**Camera spy rover, driven from a phone**

**Who and why**
- A gadget brand sells through large retail chains, which reopen the price every year.
- Its customers want to drive a small rover through the house, look round corners, listen and speak, by day and in the dark.

**Volume and price**
- 50,000 a year.
- Ex-works cost of 42 USD, falling 3% a year.

**Driving**
- At least 0.9 m/s on a hard floor.
- Climbs a 10° ramp and 5 mm carpet edges. All wheels stay on the floor with one of them on such an edge.
- Up to 0.4 N m at the driven wheels together, for pulling away.
- Nothing under the body ever comes within 10 mm of the floor.
- Turns round within a circle of 1.4 m, wall to wall.
- Runs for 45 minutes on a charge.
- Survives driving into a wall at full speed.

**Seeing and hearing**
- The driver always sees the way ahead, even while looking elsewhere.
- The free view covers a full 360°, in 10 s or less, and from 5° below level to 40° above.
- Usable picture in a dark room without lighting it up.
- Sound both ways.

**Size and mass**
- Within 330 × 290 × 270 mm (length, width, height), in any pose and with everything that sticks out.
- At most 1.6 kg.

**Surroundings and rules**
- Dry rooms, 0 to 35 °C, carpet and hard floors.
- Toy safety to EN 71 and EN 62115. The battery can be replaced by the user, but only with a tool.

**Must work with**
- 2.4 GHz Wi-Fi and a phone app.
- The 12 V adapter we already stock, with a 5.5 × 2.1 mm plug.

## Design

### What the floor asks of the drive

I size everything for the full 1.6 kg, or 15.7 N.

- **Ramp:** 15.7 × (sin 10° + 0.05 rolling resistance) = 3.5 N. On an 80 mm wheel that is 0.14 N m.
- **5 mm edge:** one axle carries 7.9 N, and the edge meets an 80 mm wheel at a slope of 0.55. That is 4.3 N, or 0.17 N m.
- **Bump:** I take three times a quarter of the weight, 12 N at one wheel.
- **Wall:** ½ × 1.6 × 1.0² = 0.8 J.

### Layout: a small car with a turning head

| Choice | Taken | Alternative | Why it loses |
|---|---|---|---|
| Turning | Steered front wheels | Skid steering | At 0.8 friction the tyres need about 0.35 N m in all to slide round, so every turn runs near the brief's peak of 0.4 |
| Rear axle | One motor, differential | Solid axle | In the tightest turn the outer wheel runs 1.6 times as far as the inner |
| Wheels | All four sprung | Rigid chassis | On an edge one wheel lifts, and with a differential a lifted rear wheel ends the drive |
| Views | Fixed nose camera and a turning one | One turning camera | After looking back, it needs 4 s to face ahead again |
| Full turn of the head | Floating stop, 364° | Fixed lug and peg | The same 4 and 5 mm pegs at 30 mm radius allow only 343° |

A slip ring would allow endless turning, but it would have to pass a camera's data and an antenna's coax. The brief asks for one turn, so the price aim rules it out.

The wheelbase is 196 mm and the track 198 mm. The two-cell pack lies low between the axles, the drive behind it and the steering ahead.

### Rear drive

The 370-size motor gives 6 mN m at 10,000 rpm. Three spur stages, 9:36, 12:36 and 12:42, make 42:1.

- **Speed:** 10,000 / 42 = 238 rpm, which is 1.0 m/s.
- **Torque:** 6 mN m × 42 × 0.8 = 0.2 N m continuous. The ramp needs 0.14. The edge needs 0.17 and up to 0.03 for rolling, but only for a moment, which the peak covers.
- **Peak:** 0.4 N m takes about twice the motor's rating, for short times. The tyres slip on the level at about 0.25 N m (7.9 N × 0.8 × 40 mm).

At the peak each side gear of the differential passes 0.2 N m through two meshes. That is 21 N on teeth 2.2 mm wide, and about 55 MPa at their root with the load at mid-height. Acetal would be close to its yield, so the four bevels are zinc. The larger wheels alternate between acetal and nylon, so unlike plastics mesh.

Dogbone half shafts run between the links to the wheels. Each axle turns in two bronze bushes, and the dished rim puts the wheel's mid-plane only 1 mm outside the outer one.

### Links and struts

Equal, parallel links, 38 mm long and 24 mm apart, keep the wheels upright. All four corners use the same two links. A wheel can rise 8.3 mm at the rear and 9.6 mm at the front, where the strut's shoulders meet, and drop 3.9 mm.

The 12 N bump acts 36.6 mm outside the outer link pins, so each link takes 12 × 36.6 / 24 = 18 N along its length. The front struts lean inward and raise this to about 28 N at the lower inner pins. Pins of 2 mm carry that: they bend at up to about 120 MPa, as the struts stand beside the links and twist them too. That is two thirds of the yield of soft C10C. They are pressed into the tub and the uprights, and only the links turn on them.

### Steering without a sensor

A position sensor costs money in every rover. Instead, a preloaded hairpin spring centres the lever against a trimmer, which is set once from below. The lever swings 35° each way; the track rods turn the inner wheel 28° and the outer 21°. The rover then turns within 1.2 m.

The 260-size motor gives 4.7 mN m × 30 × 0.73 = 0.10 N m at the lever. At full lock the spring takes 0.06. Two standing tyres ask for about 0.036, if friction acts at 8 mm from the middle of their contact. Rolling resistance adds about 0.007, so nothing is left: full lock at a standstill needs a stronger motor, and is to be tested. The motor's current is held to its continuous rating of 0.42 A, or 1.6 W in its 9 ohm winding, so it may stand at full lock.

### The camera ball

The ball is 75 mm across. Two N20 gear motors pan and tilt it through 12:48.

- **Pan:** a 200 g ball rubbing at 10 mm radius asks for about 6 mN m; 50 are available.
- **Tilt:** the antenna (5 g at 65 mm) and the camera (7 g at 25 mm) ask for at most 5 mN m, before friction and the band's own imbalance; 30 are available.

Both axes find zero by driving gently onto their stops while the controller reads the current, so they need no encoders.

### Pieces, materials and processes

At 50,000 a year tools pay for themselves, and a moulding can carry its own bosses, tabs and bearings.

| Pieces | Material | Process | What it asks of the shape |
|---|---|---|---|
| Shell, tub, battery door, rear cover, gear cases, deck, ball, tilt motor's plate, steering trimmer, rims, trim | ABS | Injection moulding | Draft; most shut-off faces lean about 3° |
| Lamp lenses; camera windows | PC | Moulding; die cutting | Lenses seat on ledges, pegs or flanges |
| Links, uprights, towers, half shafts, strut rods | PA6-GF30 | Injection moulding | Slides for the cross holes of links and uprights |
| First gears, final wheel and cap, lever, track rods, strut barrels, pan wheel and stop | Acetal | Injection moulding | Gates off the running faces |
| Second gears, turret pinions | PA6 | Injection moulding | As above |
| Differential bevels | Zinc | Die casting | Drawn along the axis |
| Motor pinions | Brass | Turning, hobbing | Plain bore |
| Axles, drive cups, link pins | Steel C10C | Cold heading | Round blanks, trimmed flats |
| Wheel hexagons | Steel | Sintering | Straight sides |
| Front hoop, rear bar | Mild steel, chromed | Bending | Flat bends |
| Springs | Spring steel | Coiling, bending | – |
| Tyres | TPE | Moulding | Four tread slides |
| Battery pad | Foam | Die cutting | – |
| Boards | FR4 | Etching, reflow | – |

Bought parts are the motors, bushes, dowels, screws, nuts, washer, circlip, cable ties, pack and its plug, cameras, lamps, speaker, microphone, antenna, switch and charge socket.

### Leads through a turning neck

The ball's leads pass through the spindle's 8.5 mm bore. They are tied above and below it and hang free for 130 mm between, so half a turn twists them 1.4° per mm. The leads from shell to tub lie in loops: the shell lifts 100 mm before they are unplugged.

### Assembly and service

1. Build the differential and the drive. Fit the switch and the charge socket in the tub, then screw in the drive, which keeps the switch in its pocket.
2. Fit the trimmer, centring spring, lever, gears and steering case.
3. Screw the front struts to their tower on the bench, then fit the towers, links, uprights and track rods.
4. Fit the rear cover and the power board.
5. Build the ball, with its camera, on its deck. Fit the nose camera, lamps and tail to the shell, then screw the deck under its roof.
6. Plug in the shell and screw it down. Push in the hoop, and drive its two screws through the tub into the shell's nose.
7. Fit the wheels, then the pack.

The pack comes out from below, behind a door with one captive screw.

### Check against the brief

| Target | Verdict |
|---|---|
| 50,000 a year | Met for the mouldings: at about a minute a shot, even four of a piece per rover take one cavity 3,300 hours a year |
| 42 USD, falling 3% a year | Not costed; parts, tools and labour need quotes before release. Shared gears and links, no encoders and no slip ring serve it |
| 330 × 290 × 270 mm | Met: about 294 × 258 × 245 mm, with the front wheels at full lock |
| 1.6 kg | About 1.4 kg estimated; to be weighed |
| 0.9 m/s | Met at 7.4 V: 1.0 m/s. At rated torque it falls to 0.9 near 6.7 V, so a low pack is to be tried too |
| 0.4 N m peak | To be tested |
| 10° ramp, 5 mm edge | Torque met; grip to be tested |
| All wheels on the floor | Travel met: the springs share the 5 mm as about 1.3 mm at each wheel, and the travel is at least 8.3 mm up and 3.9 mm down. The springs' rate and free length must still be set so that the lower wheels stay loaded |
| 10 mm clear | To be tested: 11 mm under the door's screw with all struts closed, less what the tyres give. If that is over 1 mm, the struts must close sooner |
| 1.4 m circle | Met: 1.2 m |
| 45 minutes | As drawn, 2.2 Ah / 2.5 A = 53 minutes with a new pack at room temperature. The USB hub that the view ahead needs (0.4 W), the second camera (0.6 W) and the radio's extra sending (0.3 W) add 0.2 A and leave 49, too close to call on estimated loads. To be tested, also at 0 °C and with an aged pack; if short, the cells must hold more |
| Wall at full speed | To be tested. The hoop leads the shell and the straight wheels by 5 mm, but at full lock one front tyre leads the hoop by 4 mm. The hoop must come forward by more than that, for which the length has room |
| View ahead at all times | Missed as drawn: the nose camera always faces ahead, but a switch between the cameras sends only one picture at a time. A USB hub on the main board must replace it, which isn't in the model yet and adds to the cost. The app can then keep the nose picture on the screen beside the ball's. At 2 Mbit/s each, the two streams take 4 of the roughly 20 Mbit/s that 2.4 GHz Wi-Fi carries indoors; the radio is to be tested with both |
| 360° in 10 s; 5° down, 40° up | Met: 364° in 8 s; 10° and 45° |
| Dark rooms, sound | 850 nm lamps, microphone and speaker fitted; to be tested, with cameras ordered without an infrared filter |
| EN 71, EN 62115, 0 to 35 °C | To be tested |
| Pack replaced only with a tool | Met: a screw holds the door |
| Adapter, Wi-Fi | Met: 5.5 × 2.1 socket, charger for 9 to 22 V, 2.4 GHz radio; the app is to be tested. Charging takes over 0.7 A at 12 V, so the adapter's current and polarity are to be asked of the buyer |

Trade-offs I accept, except for the steering, which stays open:

- The track rods need a notch that leaves little but the tub's floor behind the front axle. The shell bridges it, so the rover must not be driven without its shell.
- Play of 0.1 mm over 14 mm at two pivots gives about 0.8° of free toe.
- Steering at a standstill may fall short of full lock, and may not spring back until the rover rolls. The stronger motor would also allow a stiffer spring.
- The tools for the ball's band and cheeks and for the battery door have steep shut-offs, which will need watching for wear and flash.

design.py (build123d, millimetres) builds the pieces and their assembly, and ends with product, the parts list, where each made piece names the folder of its shop programs. Its other words: bodies: what moves as one, the first standing still; joins: how the copies of a body hold; joints: a tree, each at 0 in the pose drawn; stops: copies that meet at the end of a range; loops: pins that close a linkage; couples: gears, screws, belts and cables; followers: pushed along until they touch; rolls: how it runs on the floor; springs: their two ends; cables: drawn only; order: each copy with the way it comes from, and how far; show: about six seconds of the product at work; along: threaded on before the wire is fixed; pushed: stays until it is moved on; yearly: how many are made in a year; spec: the ratings, loads, sizes and flows of such a product; drives: what moves each axis. Part 1 of 4:

FILE: design.py
"""App-controlled camera rover: sprung chassis, rear drive with differential, steered front axle, pan-and-tilt ball turret."""
import math
from bisect import bisect
from functools import cache
from itertools import accumulate

from build123d import *


# Mouldings and fasteners
WALL, SKIN, DRAFT, RIB_DRAFT = 2.2, 3, 1.5, 0.6
COVE, SHUT_OFF = 1, 3  # the radius of inside corners, and the lean of faces where a mould's halves shut on each other
BOSS, PILOT, CLEAR, SCREW = 5.6, 2.0, 2.9, 2.6  # for 2.6 tapping screws
SHOULDER_D, SHOULDER_L, PIVOT_BORE, STUB = 3.5, 3.8, 3.7, 6  # shoulder screws as pivots, and the length of their thread
PLAY, GLUE, LEAD_IN, PRESS = 0.2, 0.05, 0.4, 0.99  # a pressed hole is 1% under its pin

# Wheels: x runs from nose to tail, the left side is -y
AXLE_X, AXLE_Z, WHEEL_Y = 98, 40, 99
TYRE_R, CARCASS_R, TYRE_HALF, LUGS, LUG_W = 40, 38, 18, 14, 3.2
RIM_R, LIP_R, LIP, SPOKES = 33, 26.5, 21.5, 6
BEAD_R, BEAD_W, STRETCH, HUMP = 29, 2.6, 1.2, 0.7  # the beads are stretched 4% onto the rim, pass 0.6 N m, and seat behind a hump
SHAFT, SHAFT_HEX, WHEEL_HEX, HEX_L = 4.9, 4.2, 12, 6  # 12 mm hexagon wheel seat
BUSH_ID, BUSH_OD, BUSH_L, BUSH_FLANGE, HUB_D = 5, 8, 5, 1, 12  # ISO 2795 flanged bushes
HUB_IN, HUB_OUT, SEAT_Y, NUT_Y = 70, 97, 98.2, 106.7  # from the centre line

# Suspension: equal, parallel links, the same at all four corners
LINK, DROOP, LINK_HALF, LINK_GAP, EYE, PIN = 38, 10, 7, 12, 6, 2
PIVOT_Y, FORK_HALF, FIN = 25, 4, 3
OUTER_Y = PIVOT_Y + LINK * math.cos(math.radians(DROOP))
PIVOT_Z = AXLE_Z + LINK * math.sin(math.radians(DROOP))
FIN_IN, FIN_OUT = LINK_HALF + PLAY, LINK_HALF + PLAY + FIN
REBOUND = 6  # degrees until the lower link lands on the tub
STRUT, STRUT_X, STRUT_ARM, STRUT_SEAT, STRUT_BUMP = 46, 18.5, 27.5, 6.5, 6
STRUT_LEAN = {-1: 25, 1: 3}  # front, rear
STRUT_FACE = STRUT_X - SHOULDER_L / 2
SPRING_OD, SPRING_WIRE = 9.5, 0.8
TOWER_Z, TOWER_FIN = 67, 34

# Drive: 9:36, 12:36 and 12:42
MODULE, COARSE, SHIFT, BACKLASH = 0.6, 0.8, 0.3, 0.07
PINION_T, FIRST_T, SECOND_T, CLUSTER_T, FINAL_T, SIDE_T, SPIDER_T = 9, 36, 36, 12, 42, 14, 10
GEAR_WEB, GEAR_GATE, GATE_PAD = 2, 3.8, 2  # the compound gears are gated on a pad beside the hub, outside its thrust face
GEAR_PIN, GEAR_PIN_L, PIN_BOSS, PINION_W, PINION_BORE, MOTOR_KNURL = 3, 20, 5.2, 5, 2, 2.05
SECOND_X = AXLE_X - COARSE * (CLUSTER_T + FINAL_T) / 2
FIRST_X = SECOND_X - MODULE * (CLUSTER_T + SECOND_T) / 2
MOTOR_X = FIRST_X - MODULE * (PINION_T + FIRST_T) / 2
CASE_SPLIT, CASE_LEFT, CASE_RIGHT, CASE_R, CASE_WALL = 5, -14, 13.5, 18.4, 2
CASE_SCREWS = [(112, 63.5), (72, 63.5), (45.5, 63.5), (62, 29.7)]
CASE_FEET, FOOT_Z, FOOT_HALF = [(50, -22), (68, -22), (78, 13)], 35, 4.5  # two on the case and one on the lid, which share the reaction torque
MOTOR_D, MOTOR_L, MOTOR_HOLES, MOTOR_BOSS = 24.4, 31, 17, 6.4  # 370-size motor
JOURNAL, DIFF_R, DIFF_BORE, DIFF_BACK, SPIDER_SEAT, CROSS_PIN = 7.8, 9.8, 7.1, 5.7, 6.4, 18
SIDE_HUB, SIDE_END = 7.2, 10.5  # the side gears' hubs hold 7 mm of each drive cup's hexagon
CUP_D, CUP_BORE, CUP_MOUTH, CUP_BACK, CUP_ROOM, BALL = 9.5, 6.2, 3, 6.5, 11.6, 6

# Steering: 9:36, 12:36 and 12:30
LEVER_TURN, LOCK, KINGPIN_Y = -7, 35, 74.5
KNUCKLE_ARM, KNUCKLE_IN, KNUCKLE_HALF = 33, 4, 10.5
LEVER_X, LEVER_Z, LEVER_T, LEVER_ARM, LEVER_HALF, SECTOR_T = -41, 31, 3.6, 24, 6, 30
LEVER_END = LEVER_ARM + 3.4
STUD_BALL, STUD_RISE, STUD_BOSS, EYE_HALF = 4.8, 2, 3, 1.4
STEER_WAYS = (30, -80, -130)  # from lever to second gear, first gear and motor
STEER_TOP, STEER_FOOT, STEER_BACK, STEER_WALL = 48, 26.4, -9.4, 1.6
STEER_POSTS, LEVER_SIDE, LOCK_POST, ROD_EYE = [(-44, -26), (-38, 21.5)], 9.5, 6.4, 8
PEG_ARM, PEG_D, PEG_L = 16, 3, 4.6
COIL_R, COIL_WIRE, COIL_PITCH, COIL_LEG, COIL_FREE, COIL_SEAT = 7, 0.8, 0.85, 20, 65, 1.1  # 39 N mm at the centre, 60 at full lock
TRIM_ARM, TRIM_KEYS, TRIM, WASHER_T = 33, 4, 1.2, 0.5  # the trimmer slides 1.2 each way: 3.6 degrees at the lever

# Chassis tub
FLOOR, TUB_TOP, TUB_HALF, NECK_HALF = 24, 56, 52, 21.5
FLOOR_TOP = FLOOR + WALL
TUB_PLAN = [(-66, NECK_HALF - 4), (-54, 41), (-31, 41), (-23, TUB_HALF), (58, TUB_HALF), (76, 38), (76, NECK_HALF - 4)]
BAY_X, BAY_L, BAY_Y, BAY_TOP = 13, 38, (-41.5, 37), 47  # the pack's plug lies at the left end, just behind the door
DOOR_SCREW, DOOR_TABS, COVER_POST = (27, 42), (-2.5, 28.5), (109.5, 19.4)
DOOR_T, DOOR_RIB, DOOR_EDGES, TAB_W, TAB_L = 2, 2, (BAY_Y[0] + 0.3, DOOR_SCREW[1] + 3.5), 5, 2.5
DOOR_WAIST, DOOR_THREAD = 1.8, 5.5  # the door's screw is captive: undone, its thread stays behind the door's small hole
PLUG, PLUG_Y = (24, 6.6, 10), -37.4  # a mated pair of three-pole plugs
PACK, PACK_Y, PAD_SIZE, PAD_R = (37, 68, 19), 2, (28, 50, 3), 3  # two 18650 cells, and the foam over them, squeezed by a third
SHELL_POSTS = [(x, s * y) for x, y in ((-20, 39), (67, 33)) for s in (-1, 1)]
SHELL_POST, POST_TOP = 9.8, 100
POWER_BOARD, POWER_Z, BOARD_INSET, BOARD_T, BOARD_R = (40, 72), 56, 4, 1.6, 2
SWITCH_AT, JACK_X, JACK_Z = (61.5, 21), 44, 43  # the charge socket is in the left wall, under the shell's skirt
SWITCH_BODY, SWITCH_PITCH, SWITCH_TRAVEL = (12.7, 6.6, 6.4), 4.7, 2.2  # SS-12D10 slide switch

# Front hoop
HOOP_D, HOOP_Z, HOOP_X, HOOP_LEG, HOOP_BEND = 5, 31, -120, 12, (52, 14, 44)  # side angle, side radius, front radius
SOCKET_HALF, HOOP_PIN, HOOP_HOLE, HOOP_SCREW, HOOP_BOSS = 5.3, 7, 3.3, 22, 42.5  # a screw passes through each leg, 7 inside its socket, and on into the shell
NOSE_POST, NOSE_RIB, NOSE_RIB_WAY = 6.6, 1.4, 125  # the shell's nose stands on a post over each socket, and braces the tub across the track rods' notch
GUSSET = 3
HOOP_SPREAD = 0.7  # the sockets are this much wider than high, for the scatter of the bent hoop's span
HOOP_Y = HOOP_BEND[1] * (1 - math.cos(math.radians(HOOP_BEND[0]))) + HOOP_BEND[2] * math.cos(math.radians(HOOP_BEND[0]))

# Shell: x, half width, height of the shoulder, of the crown, fullness
HULL = [(-138, 8, 22, 30, 2.2), (-136, 17, 28, 48, 2.2), (-131, 27, 36, 68, 2.2), (-120, 39, 45, 89, 2.3), (-100, 51, 54, 110, 2.45), (-78, 58, 61, 123, 2.6), (-50, 63, 68, 132, 2.7),
        (-15, 66, 76, 136, 2.7), (30, 67, 82, 135, 2.7), (70, 66, 87, 134, 2.6), (106, 64, 90, 132, 2.5)]  # the flanks stand upright below the shoulder
HULL_FOOT, TAIL_X, TAIL_SEAM, SEAM_STEP = 20, 102, 95, 0.5
NOSE_SKIRT, ARCH_X = 42, -107.5
ARCH, WELL, WELL_R, WELL_ANGLES = [(ARCH_X + 0.6, 58), (-101, 71), (-88, 79)], (-84, 37), (45, 53), (6, 74)
SKIRT = [(-16, 42.5), (11, 46), (46, 53), (74, 60), (90, 68), (98, 80), (TAIL_X, 92)]
# Bonnet trough: x, half width, floor
TROUGH = [(-137, 9, 69), (-128, 15, 69.5), (-122, 17.5, 74), (-112, 19, 86), (-100, 20, 97), (-90, 20.5, 104.5), (-78, 21, 112), (-64, 21, 118), (-50, 21, 122), (-34, 20.5, 125.5), (-27, 19, 128), (-21, 15, 138)]
HEADLAMP = [(-101, 96.5), (-93, 104), (-56, 102), (-54, 94)]
LEDGE_X, LEDGE_DEEP = (-95, -58), 1.5  # the lens lies on a ledge at each end of its opening
NOSE_CAMERA, NOSE_LAMP, NOSE_WINDOW = (-103, 90), (-89, 110.5), 3.6
SCOOP_R, SCOOP_FLARE, SCOOP_MOUTH, SCOOP_BACK, SCOOP_T = 14, 0.36, -124, -91, 2
STATUS_R, STATUS_LIP = 3.7, 0.4
BONNET_GATE = (-125.5, 0, 66.5)
PAD, PAD_HALF, STATUS, MICROPHONE = [(-59, 124.3), (-27, 130.5)], 14.5, [(-50, 127), (-37, 129.5)], (-44, 8.5, 122)
SPEAKER_X, SPEAKER_SLOTS, SPEAKER_PITCH = 81, 9, 4.2
SPEAKER_D, SPEAKER_Z = 28, 129
HEADLAMP_LED, TAIL_LED, PANEL_SCREW = (-76, 40, 99.5), (50, 91), (94, 36, 116)
# Tail hood: x, half width, shoulder, crown, fullness
HOOD = [(TAIL_X + WALL, 65.5, 96, 133.5, 2.45), (124, 64.5, 96, 132.8, 2.45), (147, 62, 96, 131, 2.45)]
HOOD_FOOT, HOOD_RAKE = 94, ((109, 94), (139, 111), (145, 140))
PANEL_FOOT, GRILLE_X, GRILLE_T, GRILLE_Z, GRILLE = 72, 119, 2.5, 93, (80, 17)
TAIL_LAMP = [(48, 105), (52, 102), (56, 90), (53, 80), (45, 77), (42, 82), (47, 93)]
HOOD_SCREW, LENS_PEGS, PEG, GRILLE_LIP = (22, 123), [(50, 99), (48.5, 82)], 2, 1.5
COVER_X, COVER_HALF, COVER_Z, COVER_TOP = (110, 134), 37, (36, 73), (23, 79)
COVER_PANEL, PANEL_RISE = [(21.5, 69), (21.5, 58.5), (28.5, 52.5), (28.5, 51)], 1
HUMP_X, COVER_NOTCH, COVER_TAB, LEDGE_TOP = 113.5, 9, (24.5, 31.5, 28.8), 32.4
BAR_D, BAR_Y, BAR_Z, BAR_OUT, BAR_R = 4, 28.5, 48, 11, 9

# Turret, about the centre of the ball
BALL_X, BALL_Z, BALL_R, BAND_HALF, RING_T = 21, 147, 37.5, 12.6, 1.6
PAN, TILT = 26, 8
PAN_RANGE, TILT_RANGE = 182, (-10, 45)  # each way; down and up
CHEEK_Y = BAND_HALF + PLAY + RING_T
TRUNNION = 6
CAMERA_WINDOW, LAMP_WINDOW, LAMP_RISE, WINDOW_D, WINDOW_T = 19, 11.5, 16, 9.9, 1
COLLAR_Z, COLLAR_R, COLLAR_GAP, RING_PROUD, ANTENNA_L = 134.5, 41, 1.3, 0.4, 60
FACET, FACET_DEEP = (138, 205), 0.4  # the band is sunk round its windows, between these angles
TABLE, TABLE_T, SPINDLE, SPINDLE_BORE = -39, 2.5, 16, 8.5
CHEEK_SCREW = (15, 23, -34)
TURRET_T, TURRET_PINION_T, TURRET_W, PINION_HUB = 48, 12, 5, 2.6
DOG_ARM, DOG_D, DOG_PEG, DOG_LUG, DOG_T, DOG_RING = 30, 6, 5, 4, 3, 12.7  # the floating pan stop
TILT_STOP_R, TILT_STOP_AT, TILT_STOP_HALF = (27.1, 28.9), 40, 8  # a rib in the left cheek, in a slot of the band
TURRET_CENTRES = MODULE * (TURRET_T + TURRET_PINION_T) / 2
DECK, DECK_RIM, DECK_EAR, DECK_HUB = -52, -29, 33, (-58, -46.1)
RAIL_R, RAIL_GAP = (34.4, 36), 0.15  # a rail under the turntable's rim keeps the ball from rocking
TIE_BAR, TIE_LOOP, TIE_POST, TIE_BRIDGE = (3, 2), (6, 8.4), 4.55, (-10, 18, -56.2)  # the turret's leads are tied to a post in the ball and to a bridge under the deck
MAIN_BOARD, MAIN_X, MAIN_Z = (48, 60), -58, -56
CAMERA_BOARD, CAMERA_HOLE, CAMERA_LENS, CAMERA_L, CAMERA_X = 20, 7, 14, 13, -19  # the holder and the head of an M12 lens are 14 across
N20_HOLES, TILT_POST, PLATE_W = 9, 11.5, 11

# Sockets on the two boards: kind, place and turn
SOCKETS = {"VH3": (7.92, 9.4), "XH2": (2.5, 7), "PH2": (2, 6), "PH4": (2, 6), "pico2": (1.25, 4.2), "pico4": (1.25, 4.2), "U.FL": (0, 3.2)}  # pin spacing and height of JST VH, XH and PH, Molex PicoBlade and the radio's own
POWER_PLUGS = {
    "battery": ("VH3", (-3.5, -29.3), 0), "charge": ("PH2", (-16, -23), 90), "switch": ("PH2", (15.8, -23), 90), "drive": ("XH2", (15, 23.5), 90),
    "pan": ("PH2", (-4, 31.8), 0), "steering": ("PH2", (-16, -10.2), 90), "tilt": ("PH2", (-16, -2.8), 90), "main board": ("PH4", (-16, 7), 90),
}
MAIN_PLUGS = {
    "power board": ("PH4", (0, 26), 0), "nose camera": ("pico4", (-21, 0), 90), "turret camera": ("pico4", (21, 0), 90), "antenna": ("U.FL", (11, 6.5), 0),
    "nose infrared": ("pico2", (-21, 9), 90), "turret infrared": ("pico2", (21, 9), 90), "microphone": ("pico2", (-21, -9), 90), "speaker": ("pico2", (4, -27), 0),
    "left headlamp": ("pico2", (-12, 27), 0), "right headlamp": ("pico2", (-12, -27), 0), "left tail lamp": ("pico2", (12, 27), 0), "right tail lamp": ("pico2", (12, -27), 0),
    "front status": ("pico2", (-21, 17), 90), "rear status": ("pico2", (-21, -17), 90),
}

SUB = Mode.SUBTRACT


def polar(r, degrees, origin=(0, 0)):
    return origin[0] + r * math.cos(math.radians(degrees)), origin[1] + r * math.sin(math.radians(degrees))


def tan(degrees):
    return math.tan(math.radians(degrees))


def XY(z):
    return Plane.XY.offset(z)


def YZ(x):
    return Plane.YZ.offset(x)


def XZ(y):
    """Sketches in x and z; its normal points to -y."""
    return Plane.XZ.offset(-y)


def rod(d, a, b, draft=0.0, mode=Mode.ADD):
    """A round boss or pin from a to b, d across at a and narrower toward b by the draft."""
    way = Vector(b) - Vector(a)
    plane = Plane(a, z_dir=way)
    add(Solid.make_cone(d / 2, d / 2 - way.length * tan(draft), way.length, plane) if draft else Solid.make_cylinder(d / 2, way.length, plane), mode=mode)


def bore(d, a, b, draft=0.0):
    rod(d, a, b, draft, SUB)


def screw_boss(top, root, d=BOSS, depth=None):
    """A boss for a tapping screw, cored from its top."""
    rod(d, top, root, -RIB_DRAFT)
    way = Vector(root) - Vector(top)
    bore(PILOT + 0.1, top, Vector(top) + way.normalized() * (depth or way.length), RIB_DRAFT)


def outline(plane, points, r=0.0):
    """A closed figure of straight lines, its corners rounded by r; a point's third number rounds that corner alone."""
    plain = [point[:2] for point in points]
    face = Face(Wire.make_polygon(plain))
    face = face if face.normal_at().Z > 0 else Face(Wire.make_polygon(plain[::-1]))
    for u, v, radius in (point for point in points if len(point) == 3):
        face = face.fillet_2d(radius, face.vertices().sort_by_distance((u, v, 0))[:1])
    return plane * (face.fillet_2d(r, face.vertices()) if r else face)


def oblong(plane, u0, u1, v0, v1, r=0.0):
    return outline(plane, [(min(u0, u1), min(v0, v1)), (max(u0, u1), min(v0, v1)), (max(u0, u1), max(v0, v1)), (min(u0, u1), max(v0, v1))], r)


def hexagon(plane, flats):
    return outline(plane, [polar(flats / math.sqrt(3), 60 * k) for k in range(6)])


def spun(points, mode=Mode.ADD, plane=Plane.XZ, r=0.0):
    """Revolves a figure of (radius, height) points about the plane's second axis."""
    revolve(outline(plane, points, r), Axis(plane.origin, plane.y_dir), mode=mode)


def coved_boss(d, top, root, draft=RIB_DRAFT):
    """A round boss, d across at its top, that runs into the wall at its root with a radius."""
    way = Vector(top) - Vector(root)
    r, side = d / 2 + way.length * tan(draft), Plane(root, z_dir=way).x_dir
    toe = r + 1.1 * COVE
    spun([(0, -0.5), (toe, -0.5), (toe, 0), (r, 0, COVE), (d / 2, way.length), (0, way.length)], plane=Plane(root, x_dir=side, z_dir=side.cross(way)))


def edges_at(part, axis, level):
    """The edges that lie flat at that level along the axis."""
    return part.edges().filter_by(lambda edge: all(abs((edge @ t).dot(axis.direction) - level) < 1e-3 for t in (0, 0.5, 1)))


def teeth(module, count, shift=0.0, backlash=BACKLASH):
    """Involute spur outline, 20 degrees, with a tooth on +x."""
    pitch = module * count / 2
    base, tip, root = pitch * math.cos(math.radians(20)), pitch + module * (1 + shift), pitch - module * (1.25 - shift)
    roll = lambda r: math.sqrt(max(r * r / base / base - 1, 0)) - math.acos(min(base / r, 1))
    half = lambda r: math.degrees((module * (math.pi / 2 + 2 * shift * tan(20)) - backlash) / 2 / pitch + roll(pitch) - roll(r))
    low = max(root, base)
    flank = [(r, half(r)) for r in (low, (low + tip) / 2, tip)]
    edges = []
    for k in range(count):
        a, step = 360 * k / count, 360 / count
        up, down = [polar(r, a - h) for r, h in flank], [polar(r, a + h) for r, h in flank[::-1]]
        gap = [down[-1], *([polar(root, a + flank[0][1]), polar(root, a + step - flank[0][1])] if root < low else []), polar(low, a + step - flank[0][1])]
        edges += [Edge.make_three_point_arc(*up), Edge.make_line(up[-1], down[0]), Edge.make_three_point_arc(*down), *(Edge.make_line(p, q) for p, q in zip(gap, gap[1:]))]
    return Face(Wire(edges))


# Wheels: the axle along z, the outer side up

def tyre(hand):
    """Barrel tyre with staggered chevron lugs; hand mirrors the tread."""
    seat, shoulder = RIM_FLANGE, math.degrees(math.asin(TYRE_HALF / CARCASS_R))
    with BuildPart() as carcass:
        with BuildSketch(Plane.XZ):
            with BuildLine():
                crown = CenterArc((0, 0), CARCASS_R, -shoulder, 2 * shoulder)
                inside = CenterArc((0, 0), CARCASS_R - 2.8, 21.5, -50)
                Polyline(crown @ 1, (RIM_R, TYRE_HALF), (RIM_R + 0.1, seat), (BEAD_R - STRETCH, seat), (BEAD_R - STRETCH, seat - BEAD_W), inside @ 0)
                Polyline(inside @ 1, (BEAD_R - STRETCH - 0.3, -TYRE_HALF), (BEAD_R - STRETCH - 0.3, 1 - LIP), (BEAD_R + 1.4, 1 - LIP), crown @ 0)
            make_face()
        revolve(axis=Axis.Z)
        spun([(CARCASS_R - 0.3, -0.4), (CARCASS_R + 0.2, -0.2), (CARCASS_R + 0.2, 0.2), (CARCASS_R - 0.3, 0.4)])  # the seam round the crown
        add([lug(hand, side, (360 * k + 90 * side) / LUGS) for side in (-1, 1) for k in range(LUGS)])
    return carcass.part


def lug(hand, side, angle):
    """Runs aslant from the crown, and hooks round toward the shoulder."""
    with BuildPart() as bar:
        with BuildSketch(Plane((*polar(26, angle), 0), x_dir=(*polar(1, angle + 90), 0), z_dir=(*polar(1, angle), 0))):
            with BuildLine() as path:
                FilletPolyline((-7.5 * hand, 2.8 * side), (4.5 * hand, 10.5 * side), (3.5 * hand, 15.2 * side), radius=4.5)
            SlotArc(path.wire(), LUG_W)
        extrude(amount=16)
        Sphere(TYRE_R, rotation=(0, 0, angle + 180), mode=Mode.INTERSECT)
        Sphere(CARCASS_R - 0.6, rotation=(0, 0, angle + 180), mode=SUB)
    return bar.part


def make_left_tyre():
    return tyre(-1)


def make_right_tyre():
    return tyre(1)


RIM_SEAT, RIM_NUT = SEAT_Y - WHEEL_Y, NUT_Y - WHEEL_Y
RIM_WEB, RIM_FLANGE = (4, 6), TYRE_HALF - 2.5  # the web closes the rim behind its spokes
RIM_HUMP = RIM_FLANGE - BEAD_W - 0.1
NUT_WELL = 12.6  # takes a 7 mm socket
SPOKE_COVE = 0.8  # where the spokes meet the web and the barrel


def make_rim():
    """Six slotted spokes stand on a closed web, and dish down from the conical lip to the hub."""
    back, front = RIM_WEB
    with BuildPart() as rim:
        with BuildSketch(Plane.XZ):
            with BuildLine():
                face = Spline((7, 11), (14, 13.5), (21, 19.5), (LIP_R, LIP + 0.8), (32.2, TYRE_HALF + 1.4))
                Polyline(face @ 1, (32.2, TYRE_HALF - 1), (LIP_R + 1, TYRE_HALF - 1), (LIP_R + 1, back + 1), (7, back + 1), face @ 0)
            make_face()
        revolve(axis=Axis.Z)
        with BuildSketch(XY(back)):
            with PolarLocations(0, SPOKES):
                add(outline(Plane.XY, [(0, -3.3), (31.8, -4.8), (31.8, 4.8), (0, 3.3)], 3.1))
        extrude(amount=20, taper=RIB_DRAFT, mode=Mode.INTERSECT)
        with BuildSketch(XY(back + 20)):
            with PolarLocations(18, SPOKES):
                SlotOverall(15.6, 5)
        extrude(amount=-20, taper=RIB_DRAFT, mode=SUB)
        spun([(LIP_R + 0.3, 1 - LIP), (BEAD_R - 0.35, 1 - LIP), (BEAD_R - 0.05, RIM_HUMP - 4), (BEAD_R + HUMP, RIM_HUMP), (BEAD_R, RIM_HUMP), (BEAD_R, RIM_FLANGE),
              (RIM_R, RIM_FLANGE), (RIM_R - 0.1, TYRE_HALF + 0.2), (LIP_R + 0.3, LIP), (LIP_R, front), (8.7, front), (8.1, 11.8), (NUT_WELL / 2 + 0.1, 11.8), (NUT_WELL / 2, RIM_NUT, COVE / 2),
              (0, RIM_NUT), (0, RIM_SEAT), (8.7, RIM_SEAT), (8.8, back, COVE), (LIP_R, back, COVE)])
        spoke_ends = rim.edges().filter_by(lambda edge: edge.bounding_box().min.Z < front + 0.1 < LIP - 3 < edge.bounding_box().max.Z and edge.bounding_box().min.Z > back + 1)
        fillet(edges_at(rim, Axis.Z, front) + spoke_ends, SPOKE_COVE)
        extrude(hexagon(XY(RIM_SEAT), WHEEL_HEX + 0.25), HEX_L, taper=RIB_DRAFT, mode=SUB)
        bore(AXLE_M + 0.3, (0, 0, 0), (0, 0, RIM_NUT))
    return rim.part


def wheel_hex_faces():
    return hexagon(XY(0), WHEEL_HEX), hexagon(XY(0), SHAFT_HEX + 0.1)


def make_wheel_hex():
    """Steel, as the wheel nut's whole pull bears on the axle's small shoulder."""
    outside, hole = wheel_hex_faces()
    with BuildPart() as hub:
        extrude(outside, HEX_L)
        extrude(hole, HEX_L, mode=SUB)
    return hub.part


# Headed shafts: z is the distance from the car's centre line

AXLE_END, AXLE_M = NUT_Y + 6, 4  # ends in an M4 thread for an ISO 10511 nut
AXLE_TIP = [(SHAFT / 2, SEAT_Y + HEX_L - 0.5), (AXLE_M / 2, SEAT_Y + HEX_L - 0.2), (AXLE_M / 2, AXLE_END - LEAD_IN), (AXLE_M / 2 - LEAD_IN, AXLE_END), (0, AXLE_END)]
AXLE_HEAD = HUB_IN - BUSH_FLANGE - PLAY / 2
CUP_FLOOR = BALL / 2 + 2 * PLAY
FRONT_AXLE = [(0, AXLE_HEAD - 1.6), (4.2, AXLE_HEAD - 1.6), (4.2, AXLE_HEAD), (SHAFT / 2, AXLE_HEAD), *AXLE_TIP]
REAR_AXLE = [(0, OUTER_Y + CUP_FLOOR), (CUP_BORE / 2, OUTER_Y + CUP_FLOOR), (CUP_BORE / 2, OUTER_Y - CUP_MOUTH), (CUP_D / 2, OUTER_Y - CUP_MOUTH), (CUP_D / 2, AXLE_HEAD), (SHAFT / 2, AXLE_HEAD), *AXLE_TIP]
CUP_END = 2.4
DRIVE_CUP = [(0, CUP_END), (SHAFT_HEX / 2 - LEAD_IN, CUP_END), (SHAFT / 2, CUP_END + 2 * LEAD_IN), (SHAFT / 2, PIVOT_Y - CUP_BACK), (CUP_D / 2, PIVOT_Y - CUP_BACK), (CUP_D / 2, PIVOT_Y + CUP_MOUTH), (CUP_BORE / 2, PIVOT_Y + CUP_MOUTH), (CUP_BORE / 2, PIVOT_Y - CUP_FLOOR), (0, PIVOT_Y - CUP_FLOOR)]
AXLE_FLATS, CUP_FLATS, CUP_SLOT = (SEAT_Y, SEAT_Y + HEX_L), (CUP_END, SIDE_END + 0.5), PIN + PLAY


def headed_shaft(profile, flats, slot=None):
    with BuildPart() as shaft:
        spun(profile)
        with BuildSketch(XY(flats[0])):
            Circle(SHAFT)
            RegularPolygon(SHAFT_HEX / 2, 6, major_radius=False, mode=SUB)
        extrude(amount=flats[1] - flats[0], mode=SUB)
        if slot:
            extrude(oblong(XY(min(slot)), -CUP_D, CUP_D, -CUP_SLOT / 2, CUP_SLOT / 2), abs(slot[1] - slot[0]), mode=SUB)
    return shaft.part


def make_front_axle():
    return headed_shaft(FRONT_AXLE, AXLE_FLATS)


def make_rear_axle():
    return headed_shaft(REAR_AXLE, AXLE_FLATS, (OUTER_Y - CUP_MOUTH, OUTER_Y + CUP_FLOOR))


def make_drive_cup():
    return headed_shaft(DRIVE_CUP, CUP_FLATS, (PIVOT_Y + CUP_MOUTH, PIVOT_Y - CUP_FLOOR))


def make_half_shaft():
    """Dogbone along y, from ball to ball."""
    with BuildPart() as shaft:
        spun([(0, 0), (1.6, 0), (1.6, 6), (2.1, 8), (2.1, LINK - 8), (1.6, LINK - 6), (1.6, LINK), (0, LINK)], plane=Plane.XY)
        for y in (0, LINK):
            with Locations((0, y, 0)):
                Sphere(BALL / 2, rotation=(0, 90, 0))
            rod(PIN, (-CUP_D / 2, y, 0), (CUP_D / 2, y, 0))
    return shaft.part


PIN_SEAT, PIN_BORE, PIN_HEAD = PIN * PRESS, PIN + 0.1, 3.4  # the knurled pins are fast in the tub's fins and in the uprights, and only the links turn on them
INNER_L, OUTER_L = 2 * FIN_OUT + 0.6, 2 * LINK_HALF + PLAY


def pin_profile(length):
    """Head on z = 0."""
    return [(0, 1), (PIN_HEAD / 2, 1), (PIN_HEAD / 2, 0), (PIN / 2, 0), (PIN / 2, LEAD_IN - length), (PIN / 2 - LEAD_IN, -length), (0, -length)]


def make_inner_pin():
    return turned(pin_profile(INNER_L))


def make_outer_pin():
    return turned(pin_profile(OUTER_L))


# Suspension: links run along y from their inner pin

def link(strut):
    with BuildPart() as arm:
        with BuildSketch():
            Polygon((-LINK_HALF, 0), (LINK_HALF, 0), (LINK_HALF, LINK), (FORK_HALF, LINK), (FORK_HALF, LINK - 6), (-FORK_HALF, LINK - 6), (-FORK_HALF, LINK), (-LINK_HALF, LINK), align=None)
            with Locations((0, 10.5), (0, 23)):
                RectangleRounded(8, 10, 1.5, mode=SUB)
        extrude(amount=2, both=True)
        rod(EYE, (-LINK_HALF, 0, 0), (LINK_HALF, 0, 0))
        for s in (-1, 1):
            rod(EYE, (s * FORK_HALF, LINK, 0), (s * LINK_HALF, LINK, 0))
        if strut:
            rod(BOSS, (LINK_HALF - 2, STRUT_ARM, 0), (STRUT_FACE, STRUT_ARM, 0))
            extrude(outline(XY(-1), [(LINK_HALF - 1, STRUT_ARM - 14), (STRUT_FACE - 4, STRUT_ARM), (LINK_HALF - 1, STRUT_ARM)]), 2)
            bore(PILOT, (STRUT_FACE, STRUT_ARM, 0), (LINK_HALF - 1, STRUT_ARM, 0))
        for y in (0, LINK):
            bore(PIN_BORE, (-LINK_HALF, y, 0), (LINK_HALF, y, 0))
    return arm.part


def make_lower_link():
    return link(True)


def make_upper_link():
    return link(False)


def hub_tube(y):
    """The tube for the two axle bushes, on a piece whose origin lies y from the centre line."""
    rod(HUB_D, (0, HUB_IN - y, 0), (0, HUB_OUT - y, 0))


def hub_bore(y):
    bore(BUSH_OD * PRESS, (0, HUB_IN - y, 0), (0, HUB_OUT - y, 0))


def upright(points, web):
    """A bar between the two outer pins, with their eyes."""
    half = FORK_HALF - PLAY
    extrude(outline(YZ(0), points), web / 2, both=True, taper=1)
    for z in (-LINK_GAP, LINK_GAP):
        rod(EYE, (0, 0, z), (half, 0, z), 1)
        rod(EYE, (0, 0, z), (-half, 0, z), 1)
        bore(PIN_SEAT, (-half, 0, z), (half, 0, z))


def make_hub_carrier():
    """A box round the axle's cup, between the two eyes."""
    face = HUB_IN - OUTER_Y
    with BuildPart() as carrier:
        upright([(0, -14), (face + 2.4, -11), (face + 2.4, 14.5), (0, 14.5)], 3)
        extrude(oblong(YZ(0), -2, face + 2.4, -7.6, 7.6), LINK_HALF + PLAY, both=True, taper=1)
        hub_tube(OUTER_Y)
        bore(CUP_ROOM, (0, -2, 0), (0, face, 0))
        hub_bore(OUTER_Y)
    return carrier.part


def make_caster_block():
    pin, inner, outer = KINGPIN_Y - OUTER_Y, KNUCKLE_HALF + PLAY, KNUCKLE_HALF + SHOULDER_L - PLAY
    with BuildPart() as block:
        upright([(-2.4, outer), (-2.4, -outer), (pin + 4, -outer), (pin + 4, -inner), (1.4, -inner), (1.4, inner), (pin + 4, inner), (pin + 4, outer)], 2 * (FORK_HALF - PLAY))
        bore(PIVOT_BORE, (0, pin, -15), (0, pin, 15))
    return block.part


def make_knuckle():
    """Origin on the kingpin at the axle's height; turned over, it serves the other side."""
    with BuildPart() as knuckle:
        hub_tube(KINGPIN_Y)
        extrude(outline(XY(-1.5), [(4, -KNUCKLE_IN), (KNUCKLE_ARM, -KNUCKLE_IN - 2.5), (KNUCKLE_ARM, -KNUCKLE_IN + 2.5), (22, 0), (4, 8)]), 3)
        for s in (-1, 1):
            rod(6.4, (0, 0, 0), (0, 0, s * KNUCKLE_HALF), 1)
            bore(PILOT, (0, 0, s * KNUCKLE_HALF), (0, 0, 0))
            rod(BOSS + 0.6, (KNUCKLE_ARM, -KNUCKLE_IN, 0), (KNUCKLE_ARM, -KNUCKLE_IN, s * (2.5 + STUD_BOSS)), 5)
        bore(PILOT, (KNUCKLE_ARM, -KNUCKLE_IN, -6), (KNUCKLE_ARM, -KNUCKLE_IN, 6))
        hub_bore(KINGPIN_Y)
    return knuckle.part


STRUT_ROD, STRUT_EYE, STRUT_SPIGOT, SPRING_L = 3.5, 7.6, 2, STRUT - 2 * STRUT_SEAT


def strut_end():
    """Eye on x at the origin, and the spring's seat above it."""
    half = SHOULDER_L / 2 - 0.1
    rod(STRUT_EYE, (-half, 0, 0), (half, 0, 0))
    extrude(oblong(YZ(-half), -2.6, 2.6, 0, STRUT_SEAT - 1), 2 * half)
    rod(SPRING_OD + 0.7, (0, 0, STRUT_SEAT - 1.5), (0, 0, STRUT_SEAT))
    bore(PIVOT_BORE, (-half, 0, 0), (half, 0, 0))


def make_strut_barrel():
    end = STRUT - STRUT_SEAT - STRUT_SPIGOT - STRUT_BUMP
    with BuildPart() as barrel:
        strut_end()
        rod(7, (0, 0, STRUT_SEAT), (0, 0, end))
        bore(STRUT_ROD + PLAY, (0, 0, end), (0, 0, STRUT_SEAT + 1))
    return barrel.part


def make_strut_rod():
    with BuildPart() as plunger:
        strut_end()
        rod(7, (0, 0, STRUT_SEAT), (0, 0, STRUT_SEAT + STRUT_SPIGOT))
        spun([(0, STRUT_SEAT), (STRUT_ROD / 2, STRUT_SEAT), (STRUT_ROD / 2, 30.5), (STRUT_ROD / 2 - 0.5, 31), (0, 31)])
    return plunger.part


def coil(outer, wire, length):
    with BuildPart() as spring:
        Cylinder(outer / 2, length, align=(Align.CENTER, Align.CENTER, Align.MIN))
        Cylinder(outer / 2 - wire, length, align=(Align.CENTER, Align.CENTER, Align.MIN), mode=SUB)
    return spring.part


def make_strut_spring():
    return coil(SPRING_OD, SPRING_WIRE, SPRING_L)


STRUT_FOOT = polar(STRUT_ARM, -DROOP, (PIVOT_Y, PIVOT_Z - LINK_GAP))
STRUT_HEAD = {end: polar(STRUT, 90 + lean, STRUT_FOOT) for end, lean in STRUT_LEAN.items()}


def tower(end, bridge):
    """A plate across the car; its back is x = 0, and its bosses face the struts."""
    (y, z), face = STRUT_HEAD[end], STRUT_FACE - FIN_OUT
    half = [(PIVOT_Y - 6, bridge), (PIVOT_Y - 4, TOWER_Z - 4), (PIVOT_Y + 5, TOWER_Z - 4), (y + 4, z - 3.5), (y + 4, z + 4), (PIVOT_Y - 6, bridge + 8)]
    with BuildPart() as plate:
        extrude(outline(YZ(0), half + [(-a, b) for a, b in half[::-1]], 2), FIN)
        for s in (-1, 1):
            for a, b in ((PIVOT_Y, TOWER_Z), (y, z)):
                screw_boss((face, s * a, b), (0, s * a, b))
    return plate.part


def make_front_tower():
    return tower(-1, 66)


def make_rear_tower():
    return tower(1, 69)


# Gears: axis z

def make_motor_pinion():
    with BuildPart() as pinion:
        extrude(teeth(MODULE, PINION_T, SHIFT), PINION_W)
        bore(PINION_BORE, (0, 0, 0), (0, 0, PINION_W))
    return pinion.part


def cluster(count, width, module, length):
    """The wheel stands on z = 0 and its pinion hangs below."""
    root = MODULE * (count / 2 - 1.25 - SHIFT)
    with BuildPart() as gear:
        extrude(teeth(MODULE, count, -SHIFT), width)
        extrude(teeth(module, CLUSTER_T, SHIFT), -length)
        spun([(3.4, width), (3.6, GEAR_WEB), (root - 1.8, GEAR_WEB), (root - 1.6, width)], SUB)
        rod(GATE_PAD, (GEAR_GATE, 0, GEAR_WEB), (GEAR_GATE, 0, width), DRAFT)
        bore(GEAR_PIN + PLAY, (0, 0, -length), (0, 0, width))
    return gear.part


FIRST_W, FIRST_L, SECOND_W, SECOND_L = 3.5, 5.5, 4, 7


def make_first_gear():
    return cluster(FIRST_T, FIRST_W, MODULE, FIRST_L)


def make_second_gear():
    return cluster(SECOND_T, SECOND_W, COARSE, SECOND_L)


def bevel(count, mate, back):
    """A straight bevel whose cone has its apex at the origin, with its back at z = back."""
    pitch, height = COARSE * count / 2, COARSE * mate / 2
    cone = math.atan2(pitch, height)
    c, s = math.cos(cone), math.sin(cone)
    tooth = [(-1.15, 0.62), (0, 0.66), (0.8, 0.24)]  # height over the pitch cone and half thickness, in modules
    flank = [((pitch + COARSE * h * c) * height / (height - COARSE * h * s), math.degrees(COARSE * w / (pitch + COARSE * h * c))) for h, w in tooth]
    points = [polar(r, 360 * k / count + a) for k in range(count) for r, a in [(r, -a) for r, a in flank] + flank[::-1]]
    on_cone = lambda f, h: (f * (pitch + COARSE * h * c), f * (height - COARSE * h * s))
    with BuildPart() as gear:
        loft([outline(XY(height * f), [(x * f, y * f) for x, y in points]) for f in (0.5, back / height)], ruled=True)
        spun([(0, on_cone(0.68, -1.2)[1]), on_cone(0.68, -1.2), on_cone(0.68, 1), on_cone(1, 1), on_cone(1, -1.5), (on_cone(1, -1.5)[0], back), (0, back)], Mode.INTERSECT)
    return gear.part


SIDE_BACK, SPIDER_BACK, SIDE_ROOM = DIFF_BACK - 0.1, SPIDER_SEAT - 0.1, SIDE_END + PLAY


def make_side_gear():
    with BuildPart() as gear:
        add(bevel(SIDE_T, SPIDER_T, SIDE_BACK))
        rod(SIDE_HUB, (0, 0, SIDE_BACK), (0, 0, SIDE_END), 1)
        loft([hexagon(XY(z), SHAFT_HEX + play) for z, play in ((SIDE_END, 0.06), (CUP_END, 0.22))], mode=SUB)
    return gear.part


def make_spider_gear():
    with BuildPart() as gear:
        add(bevel(SPIDER_T, SIDE_T, SPIDER_BACK))
        bore(PIN + PLAY, (0, 0, 0), (0, 0, DIFF_BORE))
    return gear.part


DIFF_WHEEL = (-12.3, -7.3)
DIFF_END = PIVOT_Y - CUP_BACK - PLAY
DIFF_GATE = DIFF_END - 0.5  # the journals end short of the drive cups, which leaves room for the gates' vestiges


def journal_bores(way):
    """For a side gear's hub, and the drive cup's shank behind it."""
    bore(SIDE_HUB + 0.25, (0, 0, way * DIFF_BACK), (0, 0, way * SIDE_ROOM), 1)
    bore(SHAFT + 0.46, (0, 0, way * DIFF_END), (0, 0, way * SIDE_ROOM), 0.55)


def make_differential_wheel():
    """Final wheel and cage in one. The spiders' backs bear on two flats, and the cross pin lies 2.6 deep in a blind slot behind each."""
    low, high = DIFF_WHEEL
    with BuildPart() as wheel:
        extrude(XY(low) * teeth(COARSE, FINAL_T, -SHIFT), high - low)
        spun([(5.6, low), (5.8, high - 2.2), (13.4, high - 2.2), (13.6, low)], SUB)
        rod(2 * DIFF_R + 0.1, (0, 0, high), (0, 0, DIFF_BACK), 0.55)
        rod(JOURNAL, (0, 0, low), (0, 0, -DIFF_GATE), 0.55)
        with BuildSketch(XY(DIFF_BACK)):
            Circle(DIFF_BORE + 0.1)
            Rectangle(2 * (SPIDER_SEAT + DIFF_BACK * tan(RIB_DRAFT)), 2 * DIFF_R, mode=Mode.INTERSECT)
        extrude(amount=-2 * DIFF_BACK, taper=RIB_DRAFT, mode=SUB)
        journal_bores(-1)
        extrude(oblong(XY(-PIN / 2), -CROSS_PIN / 2 - 0.03, CROSS_PIN / 2 + 0.03, -PIN / 2 - 0.03, PIN / 2 + 0.03), DIFF_BACK + PIN / 2, taper=-0.55, mode=SUB)
    return wheel.part


CAP_TOP = DIFF_BACK + 2


def make_differential_cap():
    """Its two tongues fill the cage's slots and hold the cross pin down."""
    with BuildPart() as cap:
        rod(2 * DIFF_R - 0.3, (0, 0, DIFF_BACK), (0, 0, CAP_TOP))
        rod(SIDE_HUB + 3.8, (0, 0, CAP_TOP), (0, 0, CASE_RIGHT - BUSH_FLANGE - PLAY), 1)
        rod(JOURNAL + 0.1, (0, 0, CAP_TOP), (0, 0, DIFF_GATE), 0.55)
        for s in (-1, 1):
            extrude(oblong(XY(DIFF_BACK), s * (SPIDER_SEAT + 0.05), s * CROSS_PIN / 2, -PIN / 2 - 0.07, PIN / 2 + 0.07), PIN / 2 + 0.05 - DIFF_BACK, taper=RIB_DRAFT)
        journal_bores(1)
    return cap.part


# Drive case: in the car's frame, parted across y

def case_outline(y, grow):
    with BuildSketch(XZ(y)) as plan:
        with Locations((AXLE_X, PIVOT_Z)):
            Circle(CASE_R + grow)
        add(oblong(Plane.XY, MOTOR_X - 7 - grow, AXLE_X, PIVOT_Z - 13.4 - grow, PIVOT_Z + 13.4 + grow, 4 + grow))
    return plan.sketch


def foot(plane, u, v, root, eye=False):
    """A flat lug from v = root, with an open notch or a closed eye for the screw at (u, v)."""
    way = math.copysign(1, v - root)
    grow = abs(v - root) * tan(RIB_DRAFT)
    section = Face(Wire.make_polygon([plane.from_local_coords((u + a * FOOT_HALF, root, w)) for a, w in ((-1, -grow), (-1, WALL + grow), (1, WALL + grow), (1, -grow))][::int(way)]))
    extrude(section, abs(v - root) + (FOOT_HALF if eye else 3), taper=RIB_DRAFT)
    if eye:
        bore(CLEAR, plane.from_local_coords((u, v, -1)), plane.from_local_coords((u, v, WALL + 1)))
    else:
        extrude(oblong(plane.offset(-1), u - CLEAR / 2, u + CLEAR / 2, v - way * CLEAR / 2, v + way * 6, CLEAR / 2 - 0.05), WALL + 2, mode=SUB)


GEAR_SEATS = [(FIRST_X, -1.2, FIRST_W, FIRST_L, CASE_LEFT), (SECOND_X, -6, SECOND_W, SECOND_L, CASE_LEFT - 3)]  # x, the wheel's face, its width, the pinion's length, the pin's end
DIFF_BUSH_ID, DIFF_BUSH_OD, DIFF_BUSH_Y = 8, 11, (DIFF_WHEEL[0] - PLAY, CASE_RIGHT - BUSH_FLANGE)


def make_drive_case():
    tops = [face - length - PLAY for _, face, _, length, _ in GEAR_SEATS]
    with BuildPart() as case:
        extrude(case_outline(CASE_SPLIT, CASE_WALL), CASE_SPLIT - CASE_LEFT + CASE_WALL, taper=RIB_DRAFT)
        fillet(case.edges().group_by(Axis.Y)[0], COVE + CASE_WALL)
        for x, z in CASE_SCREWS:
            rod(BOSS, (x, CASE_SPLIT, z), (x, CASE_SPLIT - 9, z), RIB_DRAFT)
            bore(PILOT + 0.1, (x, CASE_SPLIT, z), (x, CASE_SPLIT - 7.2, z), RIB_DRAFT)
        extrude(case_outline(CASE_SPLIT, 0), CASE_SPLIT - CASE_LEFT, taper=RIB_DRAFT, mode=SUB)
        fillet(edges_at(case, Axis.Y, CASE_LEFT), COVE)
        coved_boss(DIFF_BUSH_OD + 4, (AXLE_X, -DIFF_END + 0.3, PIVOT_Z), (AXLE_X, CASE_LEFT - CASE_WALL, PIVOT_Z), 1)
        rod(DIFF_BUSH_OD + 4, (AXLE_X, CASE_LEFT, PIVOT_Z), (AXLE_X, DIFF_BUSH_Y[0] - BUSH_FLANGE, PIVOT_Z))
        bore(DIFF_BUSH_OD - 0.02, (AXLE_X, DIFF_BUSH_Y[0] - BUSH_FLANGE, PIVOT_Z), (AXLE_X, -20, PIVOT_Z), 0.55)
        coved_boss(6.2, (SECOND_X, CASE_LEFT - 4.5, PIVOT_Z), (SECOND_X, CASE_LEFT - CASE_WALL, PIVOT_Z), 2)
        rod(6.4, (SECOND_X, CASE_LEFT, PIVOT_Z), (SECOND_X, tops[1], PIVOT_Z), 1)
        coved_boss(6.2, (FIRST_X, tops[0], PIVOT_Z), (FIRST_X, CASE_LEFT, PIVOT_Z), 2)
        for x, *_, end in GEAR_SEATS:
            bore(GEAR_PIN * PRESS, (x, end, PIVOT_Z), (x, 0, PIVOT_Z))
        for at in CASE_FEET[:2]:
            foot(XY(FOOT_Z), *at, CASE_LEFT - 1)
    return case.part


def make_drive_lid():
    """Carries the motor, centred by its boss, the far bush and the far ends of the gear pins."""
    back, axle = CASE_SPLIT + CASE_WALL, Plane((AXLE_X, 0, PIVOT_Z))
    with BuildPart() as lid:
        extrude(case_outline(CASE_SPLIT, CASE_WALL), -CASE_WALL)
        for x, z in CASE_SCREWS:
            rod(BOSS + 0.6, (x, CASE_SPLIT, z), (x, back, z))
            bore(CLEAR, (x, CASE_SPLIT, z), (x, back, z))
        spun([(0, CASE_SPLIT), (DIFF_R + 4, CASE_SPLIT), (DIFF_R + 4, back), (DIFF_R + 2.8, back, COVE), (DIFF_R + 2.6, CASE_RIGHT + 2, COVE + CASE_WALL),
              (7.6, CASE_RIGHT + 2, COVE), (7.5, CASE_RIGHT + 4.5), (0, CASE_RIGHT + 4.5)], plane=axle)
        spun([(0, CASE_SPLIT), (DIFF_R + 0.8, CASE_SPLIT), (DIFF_R + 0.65, CASE_RIGHT, COVE), (0, CASE_RIGHT)], SUB, axle)
        bore(DIFF_BUSH_OD - 0.02, (AXLE_X, CASE_RIGHT, PIVOT_Z), (AXLE_X, 20, PIVOT_Z), 0.55)
        for x, face, width, _, end in GEAR_SEATS:
            rod(PIN_BOSS, (x, face + width + PLAY, PIVOT_Z), (x, CASE_SPLIT, PIVOT_Z), -RIB_DRAFT)
            bore(GEAR_PIN + 0.15, (x, face + width + PLAY, PIVOT_Z), (x, end + GEAR_PIN_L + 0.1, PIVOT_Z), 0.55)
        bore(MOTOR_BOSS + 0.1, (MOTOR_X, CASE_SPLIT, PIVOT_Z), (MOTOR_X, back, PIVOT_Z))
        for z in (-MOTOR_HOLES / 2, MOTOR_HOLES / 2):
            bore(3.2, (MOTOR_X, CASE_SPLIT, PIVOT_Z + z), (MOTOR_X, back, PIVOT_Z + z))
        foot(XY(FOOT_Z), *CASE_FEET[2], back - 1)
        (x, y), keeper = SWITCH_AT, FLOOR_TOP + SWITCH_BODY[2]  # a finger keeps the switch in its pocket
        extrude(oblong(XZ(back), x - 5, x + 5.5, keeper - 0.1, keeper + 3.2), back - y + 1.3, taper=RIB_DRAFT)
    return lid.part


# Steering: gear train, lever and track rods

STEER_SECOND = polar(COARSE * (SECTOR_T + CLUSTER_T) / 2, STEER_WAYS[0], (LEVER_X, 0))
STEER_FIRST = polar(MODULE * (SECOND_T + CLUSTER_T) / 2, STEER_WAYS[1], STEER_SECOND)
STEER_MOTOR = polar(MODULE * (FIRST_T + PINION_T) / 2, STEER_WAYS[2], STEER_FIRST)
STEER_SEATS = [(STEER_FIRST, 42.5, FIRST_W, FIRST_L, 28.8), (STEER_SECOND, 37.5, SECOND_W, SECOND_L, 25.6)]  # place, the wheel's face, its width, the pinion's length, the pin's foot
MOTOR_260, MOTOR_260_HOLES, MOTOR_TURN = (24, 18, 27), 16, STEER_WAYS[2] + 90


def swung(origin, arm, degrees):
    return polar(math.hypot(*arm), math.degrees(math.atan2(arm[1], arm[0])) + degrees, origin)


def inner_ball(side, turn):
    return Vector(*swung((LEVER_X, 0), (-LEVER_ARM, side * LEVER_HALF), turn), LEVER_Z + LEVER_T + STUD_BOSS + STUD_RISE)


def outer_ball(side, turn):
    return Vector(*swung((-AXLE_X, side * KINGPIN_Y), (KNUCKLE_ARM, -side * KNUCKLE_IN), turn), AXLE_Z - 2.5 - STUD_BOSS - STUD_RISE)

TRACK_ROD = (outer_ball(1, 0) - inner_ball(1, 0)).length


def knuckle_turn(side):
    """The angle at which the track rod holds that knuckle."""
    turn = 0.0
    for _ in range(40):
        turn -= side * ((outer_ball(side, turn) - inner_ball(side, LEVER_TURN)).length - TRACK_ROD) / math.radians(KNUCKLE_ARM)
    return turn


def make_steering_lever():
    """Sector and output arm in one, about its pivot; the arm points to -x."""
    with BuildPart() as lever:
        with BuildSketch():
            add(teeth(COARSE, SECTOR_T, -SHIFT).rotate(Axis.Z, STEER_WAYS[0]))
            add(outline(Plane.XY, [(0, 0), *(polar(20, STEER_WAYS[0] + a) for a in (-54, 0, 54))]), mode=Mode.INTERSECT)
            Circle(6)
            add(outline(Plane.XY, [(0, 5), (-14, LEVER_SIDE), (-LEVER_END, LEVER_SIDE), (-LEVER_END, -LEVER_SIDE), (-14, -LEVER_SIDE), (0, -5)], 2))
        extrude(amount=LEVER_T)
        bore(PIVOT_BORE, (0, 0, 0), (0, 0, LEVER_T))
        for y in (-LEVER_HALF, LEVER_HALF):
            rod(BOSS, (-LEVER_ARM, y, LEVER_T), (-LEVER_ARM, y, LEVER_T + STUD_BOSS), 4)
            bore(PILOT, (-LEVER_ARM, y, 0), (-LEVER_ARM, y, LEVER_T + STUD_BOSS))
        rod(PEG_D, (-PEG_ARM, 0, 0), (-PEG_ARM, 0, -PEG_L))
    return lever.part


def make_track_rod():
    """Along y; the inner eye takes its ball from above, the outer one from below."""
    with BuildPart() as bar:
        extrude(oblong(XY(0), -2.5, 2.5, 0, TRACK_ROD), EYE_HALF, both=True)
        for y, way in ((0, 1), (TRACK_ROD, -1)):
            rod(ROD_EYE, (0, y, -EYE_HALF), (0, y, EYE_HALF))
            bore(STUD_BALL + PLAY, (0, y, 0), (0, y, 2 * way))
            with Locations((0, y, 0)):
                Sphere((STUD_BALL + PLAY) / 2, mode=SUB)
    return bar.part


def motor_260_outline(plane, grow):
    with BuildSketch(plane) as section:
        Circle(MOTOR_260[0] / 2 + grow)
        Rectangle(30, MOTOR_260[1] + 2 * grow, mode=Mode.INTERSECT)
    return section.sketch


STEER_PLAN = [(-50, -31.5), (-21, -31.5), (STEER_BACK, -15), (STEER_BACK, 20), (-17, 27.5), (-43, 27.5), (-48, 12), (-48, -12)]


def lever_window():
    """Where the lever's arm leaves the case, between its two lock posts; both ends cross the wall squarely."""
    with BuildPart() as window:
        extrude(oblong(XY(STEER_FOOT - 1), LEVER_X - 20, LEVER_X, -25, 23.5), LEVER_Z + LEVER_T + 1.5 - STEER_FOOT, taper=SHUT_OFF)
    return window.part


def make_steering_case():
    """Its walls come down to the floor and shut the gears in."""
    top = STEER_TOP + WALL
    pocket = Plane((*STEER_MOTOR, top)).rotated((0, 0, MOTOR_TURN))
    with BuildPart() as case:
        rim = outline(XY(STEER_FOOT), STEER_PLAN, 4)
        extrude(rim, top - STEER_FOOT, taper=RIB_DRAFT)
        extrude(offset(rim, -STEER_WALL, mode=Mode.PRIVATE), STEER_TOP - STEER_FOOT, taper=RIB_DRAFT, mode=SUB)
        fillet(edges_at(case, Axis.Z, STEER_TOP), STEER_WALL / 2)
        add(lever_window(), mode=SUB)
        extrude(motor_260_outline(pocket, 2), 6, taper=RIB_DRAFT)
        fillet(case.faces().filter_by(Plane.XY).sort_by(Axis.Z)[-2].inner_wires().edges(), STEER_WALL / 2)
        with BuildPart(mode=SUB) as seat:
            extrude(motor_260_outline(pocket.offset(6), 0.4), -6, taper=RIB_DRAFT)
            fillet(edges_at(seat, Axis.Z, top), STEER_WALL / 2)
        for x, d in ((0, 6 + PLAY), (-MOTOR_260_HOLES / 2, 2.2), (MOTOR_260_HOLES / 2, 2.2)):
            bore(d, pocket.from_local_coords((x, 0, -WALL)), pocket.from_local_coords((x, 0, 0)))
        for at, face, width, _, end in STEER_SEATS:
            coved_boss(PIN_BOSS, (*at, face + width + PLAY), (*at, STEER_TOP))
            bore(GEAR_PIN + 0.1, (*at, 40), (*at, end + GEAR_PIN_L + 0.1))
        for at in STEER_POSTS:
            bore(CLEAR, (*at, STEER_TOP), (*at, top))
    return case.part


LEG_SLANT = math.degrees(math.asin((COIL_R + (COIL_WIRE + PEG_D) / 2) / PEG_ARM))
COIL_START, COIL_TURN = 270 - LEG_SLANT + LEVER_TURN, 900 + 2 * LEG_SLANT - LEVER_TURN
COIL_AT = Pos(LEVER_X, 0, FLOOR_TOP + COIL_SEAT + COIL_WIRE / 2 + 0.03) * Rot(0, 0, COIL_START)
COIL_ENDS = [Vector(COIL_R, 0, 0), Vector(*polar(COIL_R, COIL_TURN), COIL_PITCH * COIL_TURN / 360)]
LEG_TIPS = [COIL_ENDS[0] - Vector(0, COIL_LEG), COIL_ENDS[1] + Vector(*polar(COIL_LEG, COIL_TURN + 90))]


def make_centring_spring():
    """A hairpin round the lever's pivot. Its crossed legs pinch the lever's peg against the trimmer's nose, so the whole preload holds the centre."""
    with BuildPart() as spring:
        with BuildLine() as wire:
            Line(LEG_TIPS[0], COIL_ENDS[0])
            Helix(COIL_PITCH, COIL_ENDS[1].Z, COIL_R)
            Line(COIL_ENDS[1], LEG_TIPS[1])
        with BuildSketch(Plane(LEG_TIPS[0], z_dir=COIL_ENDS[0] - LEG_TIPS[0])):
            Circle(COIL_WIRE / 2)
        sweep(path=wire.wire())
    return spring.part


TRIM_H, TRIM_TAIL = LEVER_Z - FLOOR_TOP - 0.3, -TRIM_ARM - 4


def make_trimmer():
    """About the lever's pivot, on the floor. Two keys run in the floor's slot, and a screw from below clamps it where the car runs straight."""
    flank = lambda arm: (arm * math.sin(math.radians(LEG_SLANT)) - COIL_R - COIL_WIRE / 2) / math.cos(math.radians(LEG_SLANT)) - 0.03
    nose, wide = PEG_ARM + PEG_D / 2 + 0.8, COIL_LEG + 2
    half = [(-nose, flank(nose)), (-wide, flank(wide)), (TRIM_TAIL, flank(wide))]
    with BuildPart() as trimmer:
        extrude(outline(XY(0), half + [(x, -y) for x, y in half[::-1]]), TRIM_H, taper=RIB_DRAFT)
        extrude(oblong(XY(TRIM_H), TRIM_TAIL - 1, -wide, -8, 8), 2 - TRIM_H, mode=SUB)
        screw_boss((-TRIM_ARM, 0, 7), (-TRIM_ARM, 0, 0))
        for s in (-1, 1):
            rod(CLEAR - PLAY, (-TRIM_ARM, s * TRIM_KEYS, 0), (-TRIM_ARM, s * TRIM_KEYS, -1.8))
    return trimmer.part


# Chassis

def corners(size, centre):
    return [(centre + a * (size[0] / 2 - BOARD_INSET), b * (size[1] / 2 - BOARD_INSET)) for a in (-1, 1) for b in (-1, 1)]


def belly(inset):
    """The wide middle of the tub, with its rounded bilge."""
    plan = outline(XY(TUB_TOP), TUB_PLAN + [(x, -y) for x, y in TUB_PLAN[::-1]], 8.5)
    with BuildPart() as pan:
        extrude(offset(plan, -inset, mode=Mode.PRIVATE) if inset else plan, FLOOR + inset - TUB_TOP, taper=DRAFT)
        fillet(pan.edges().group_by(Axis.Z)[0], 7 - inset)
    return pan.part


NECK_END = AXLE_X - FIN_OUT - 0.5 - COVE
REST_Y = 32  # where the lower link lands at full rebound
REST_Z = PIVOT_Z - LINK_GAP - (REST_Y - PIVOT_Y) * tan(DROOP + REBOUND) - 2 / math.cos(math.radians(DROOP + REBOUND))
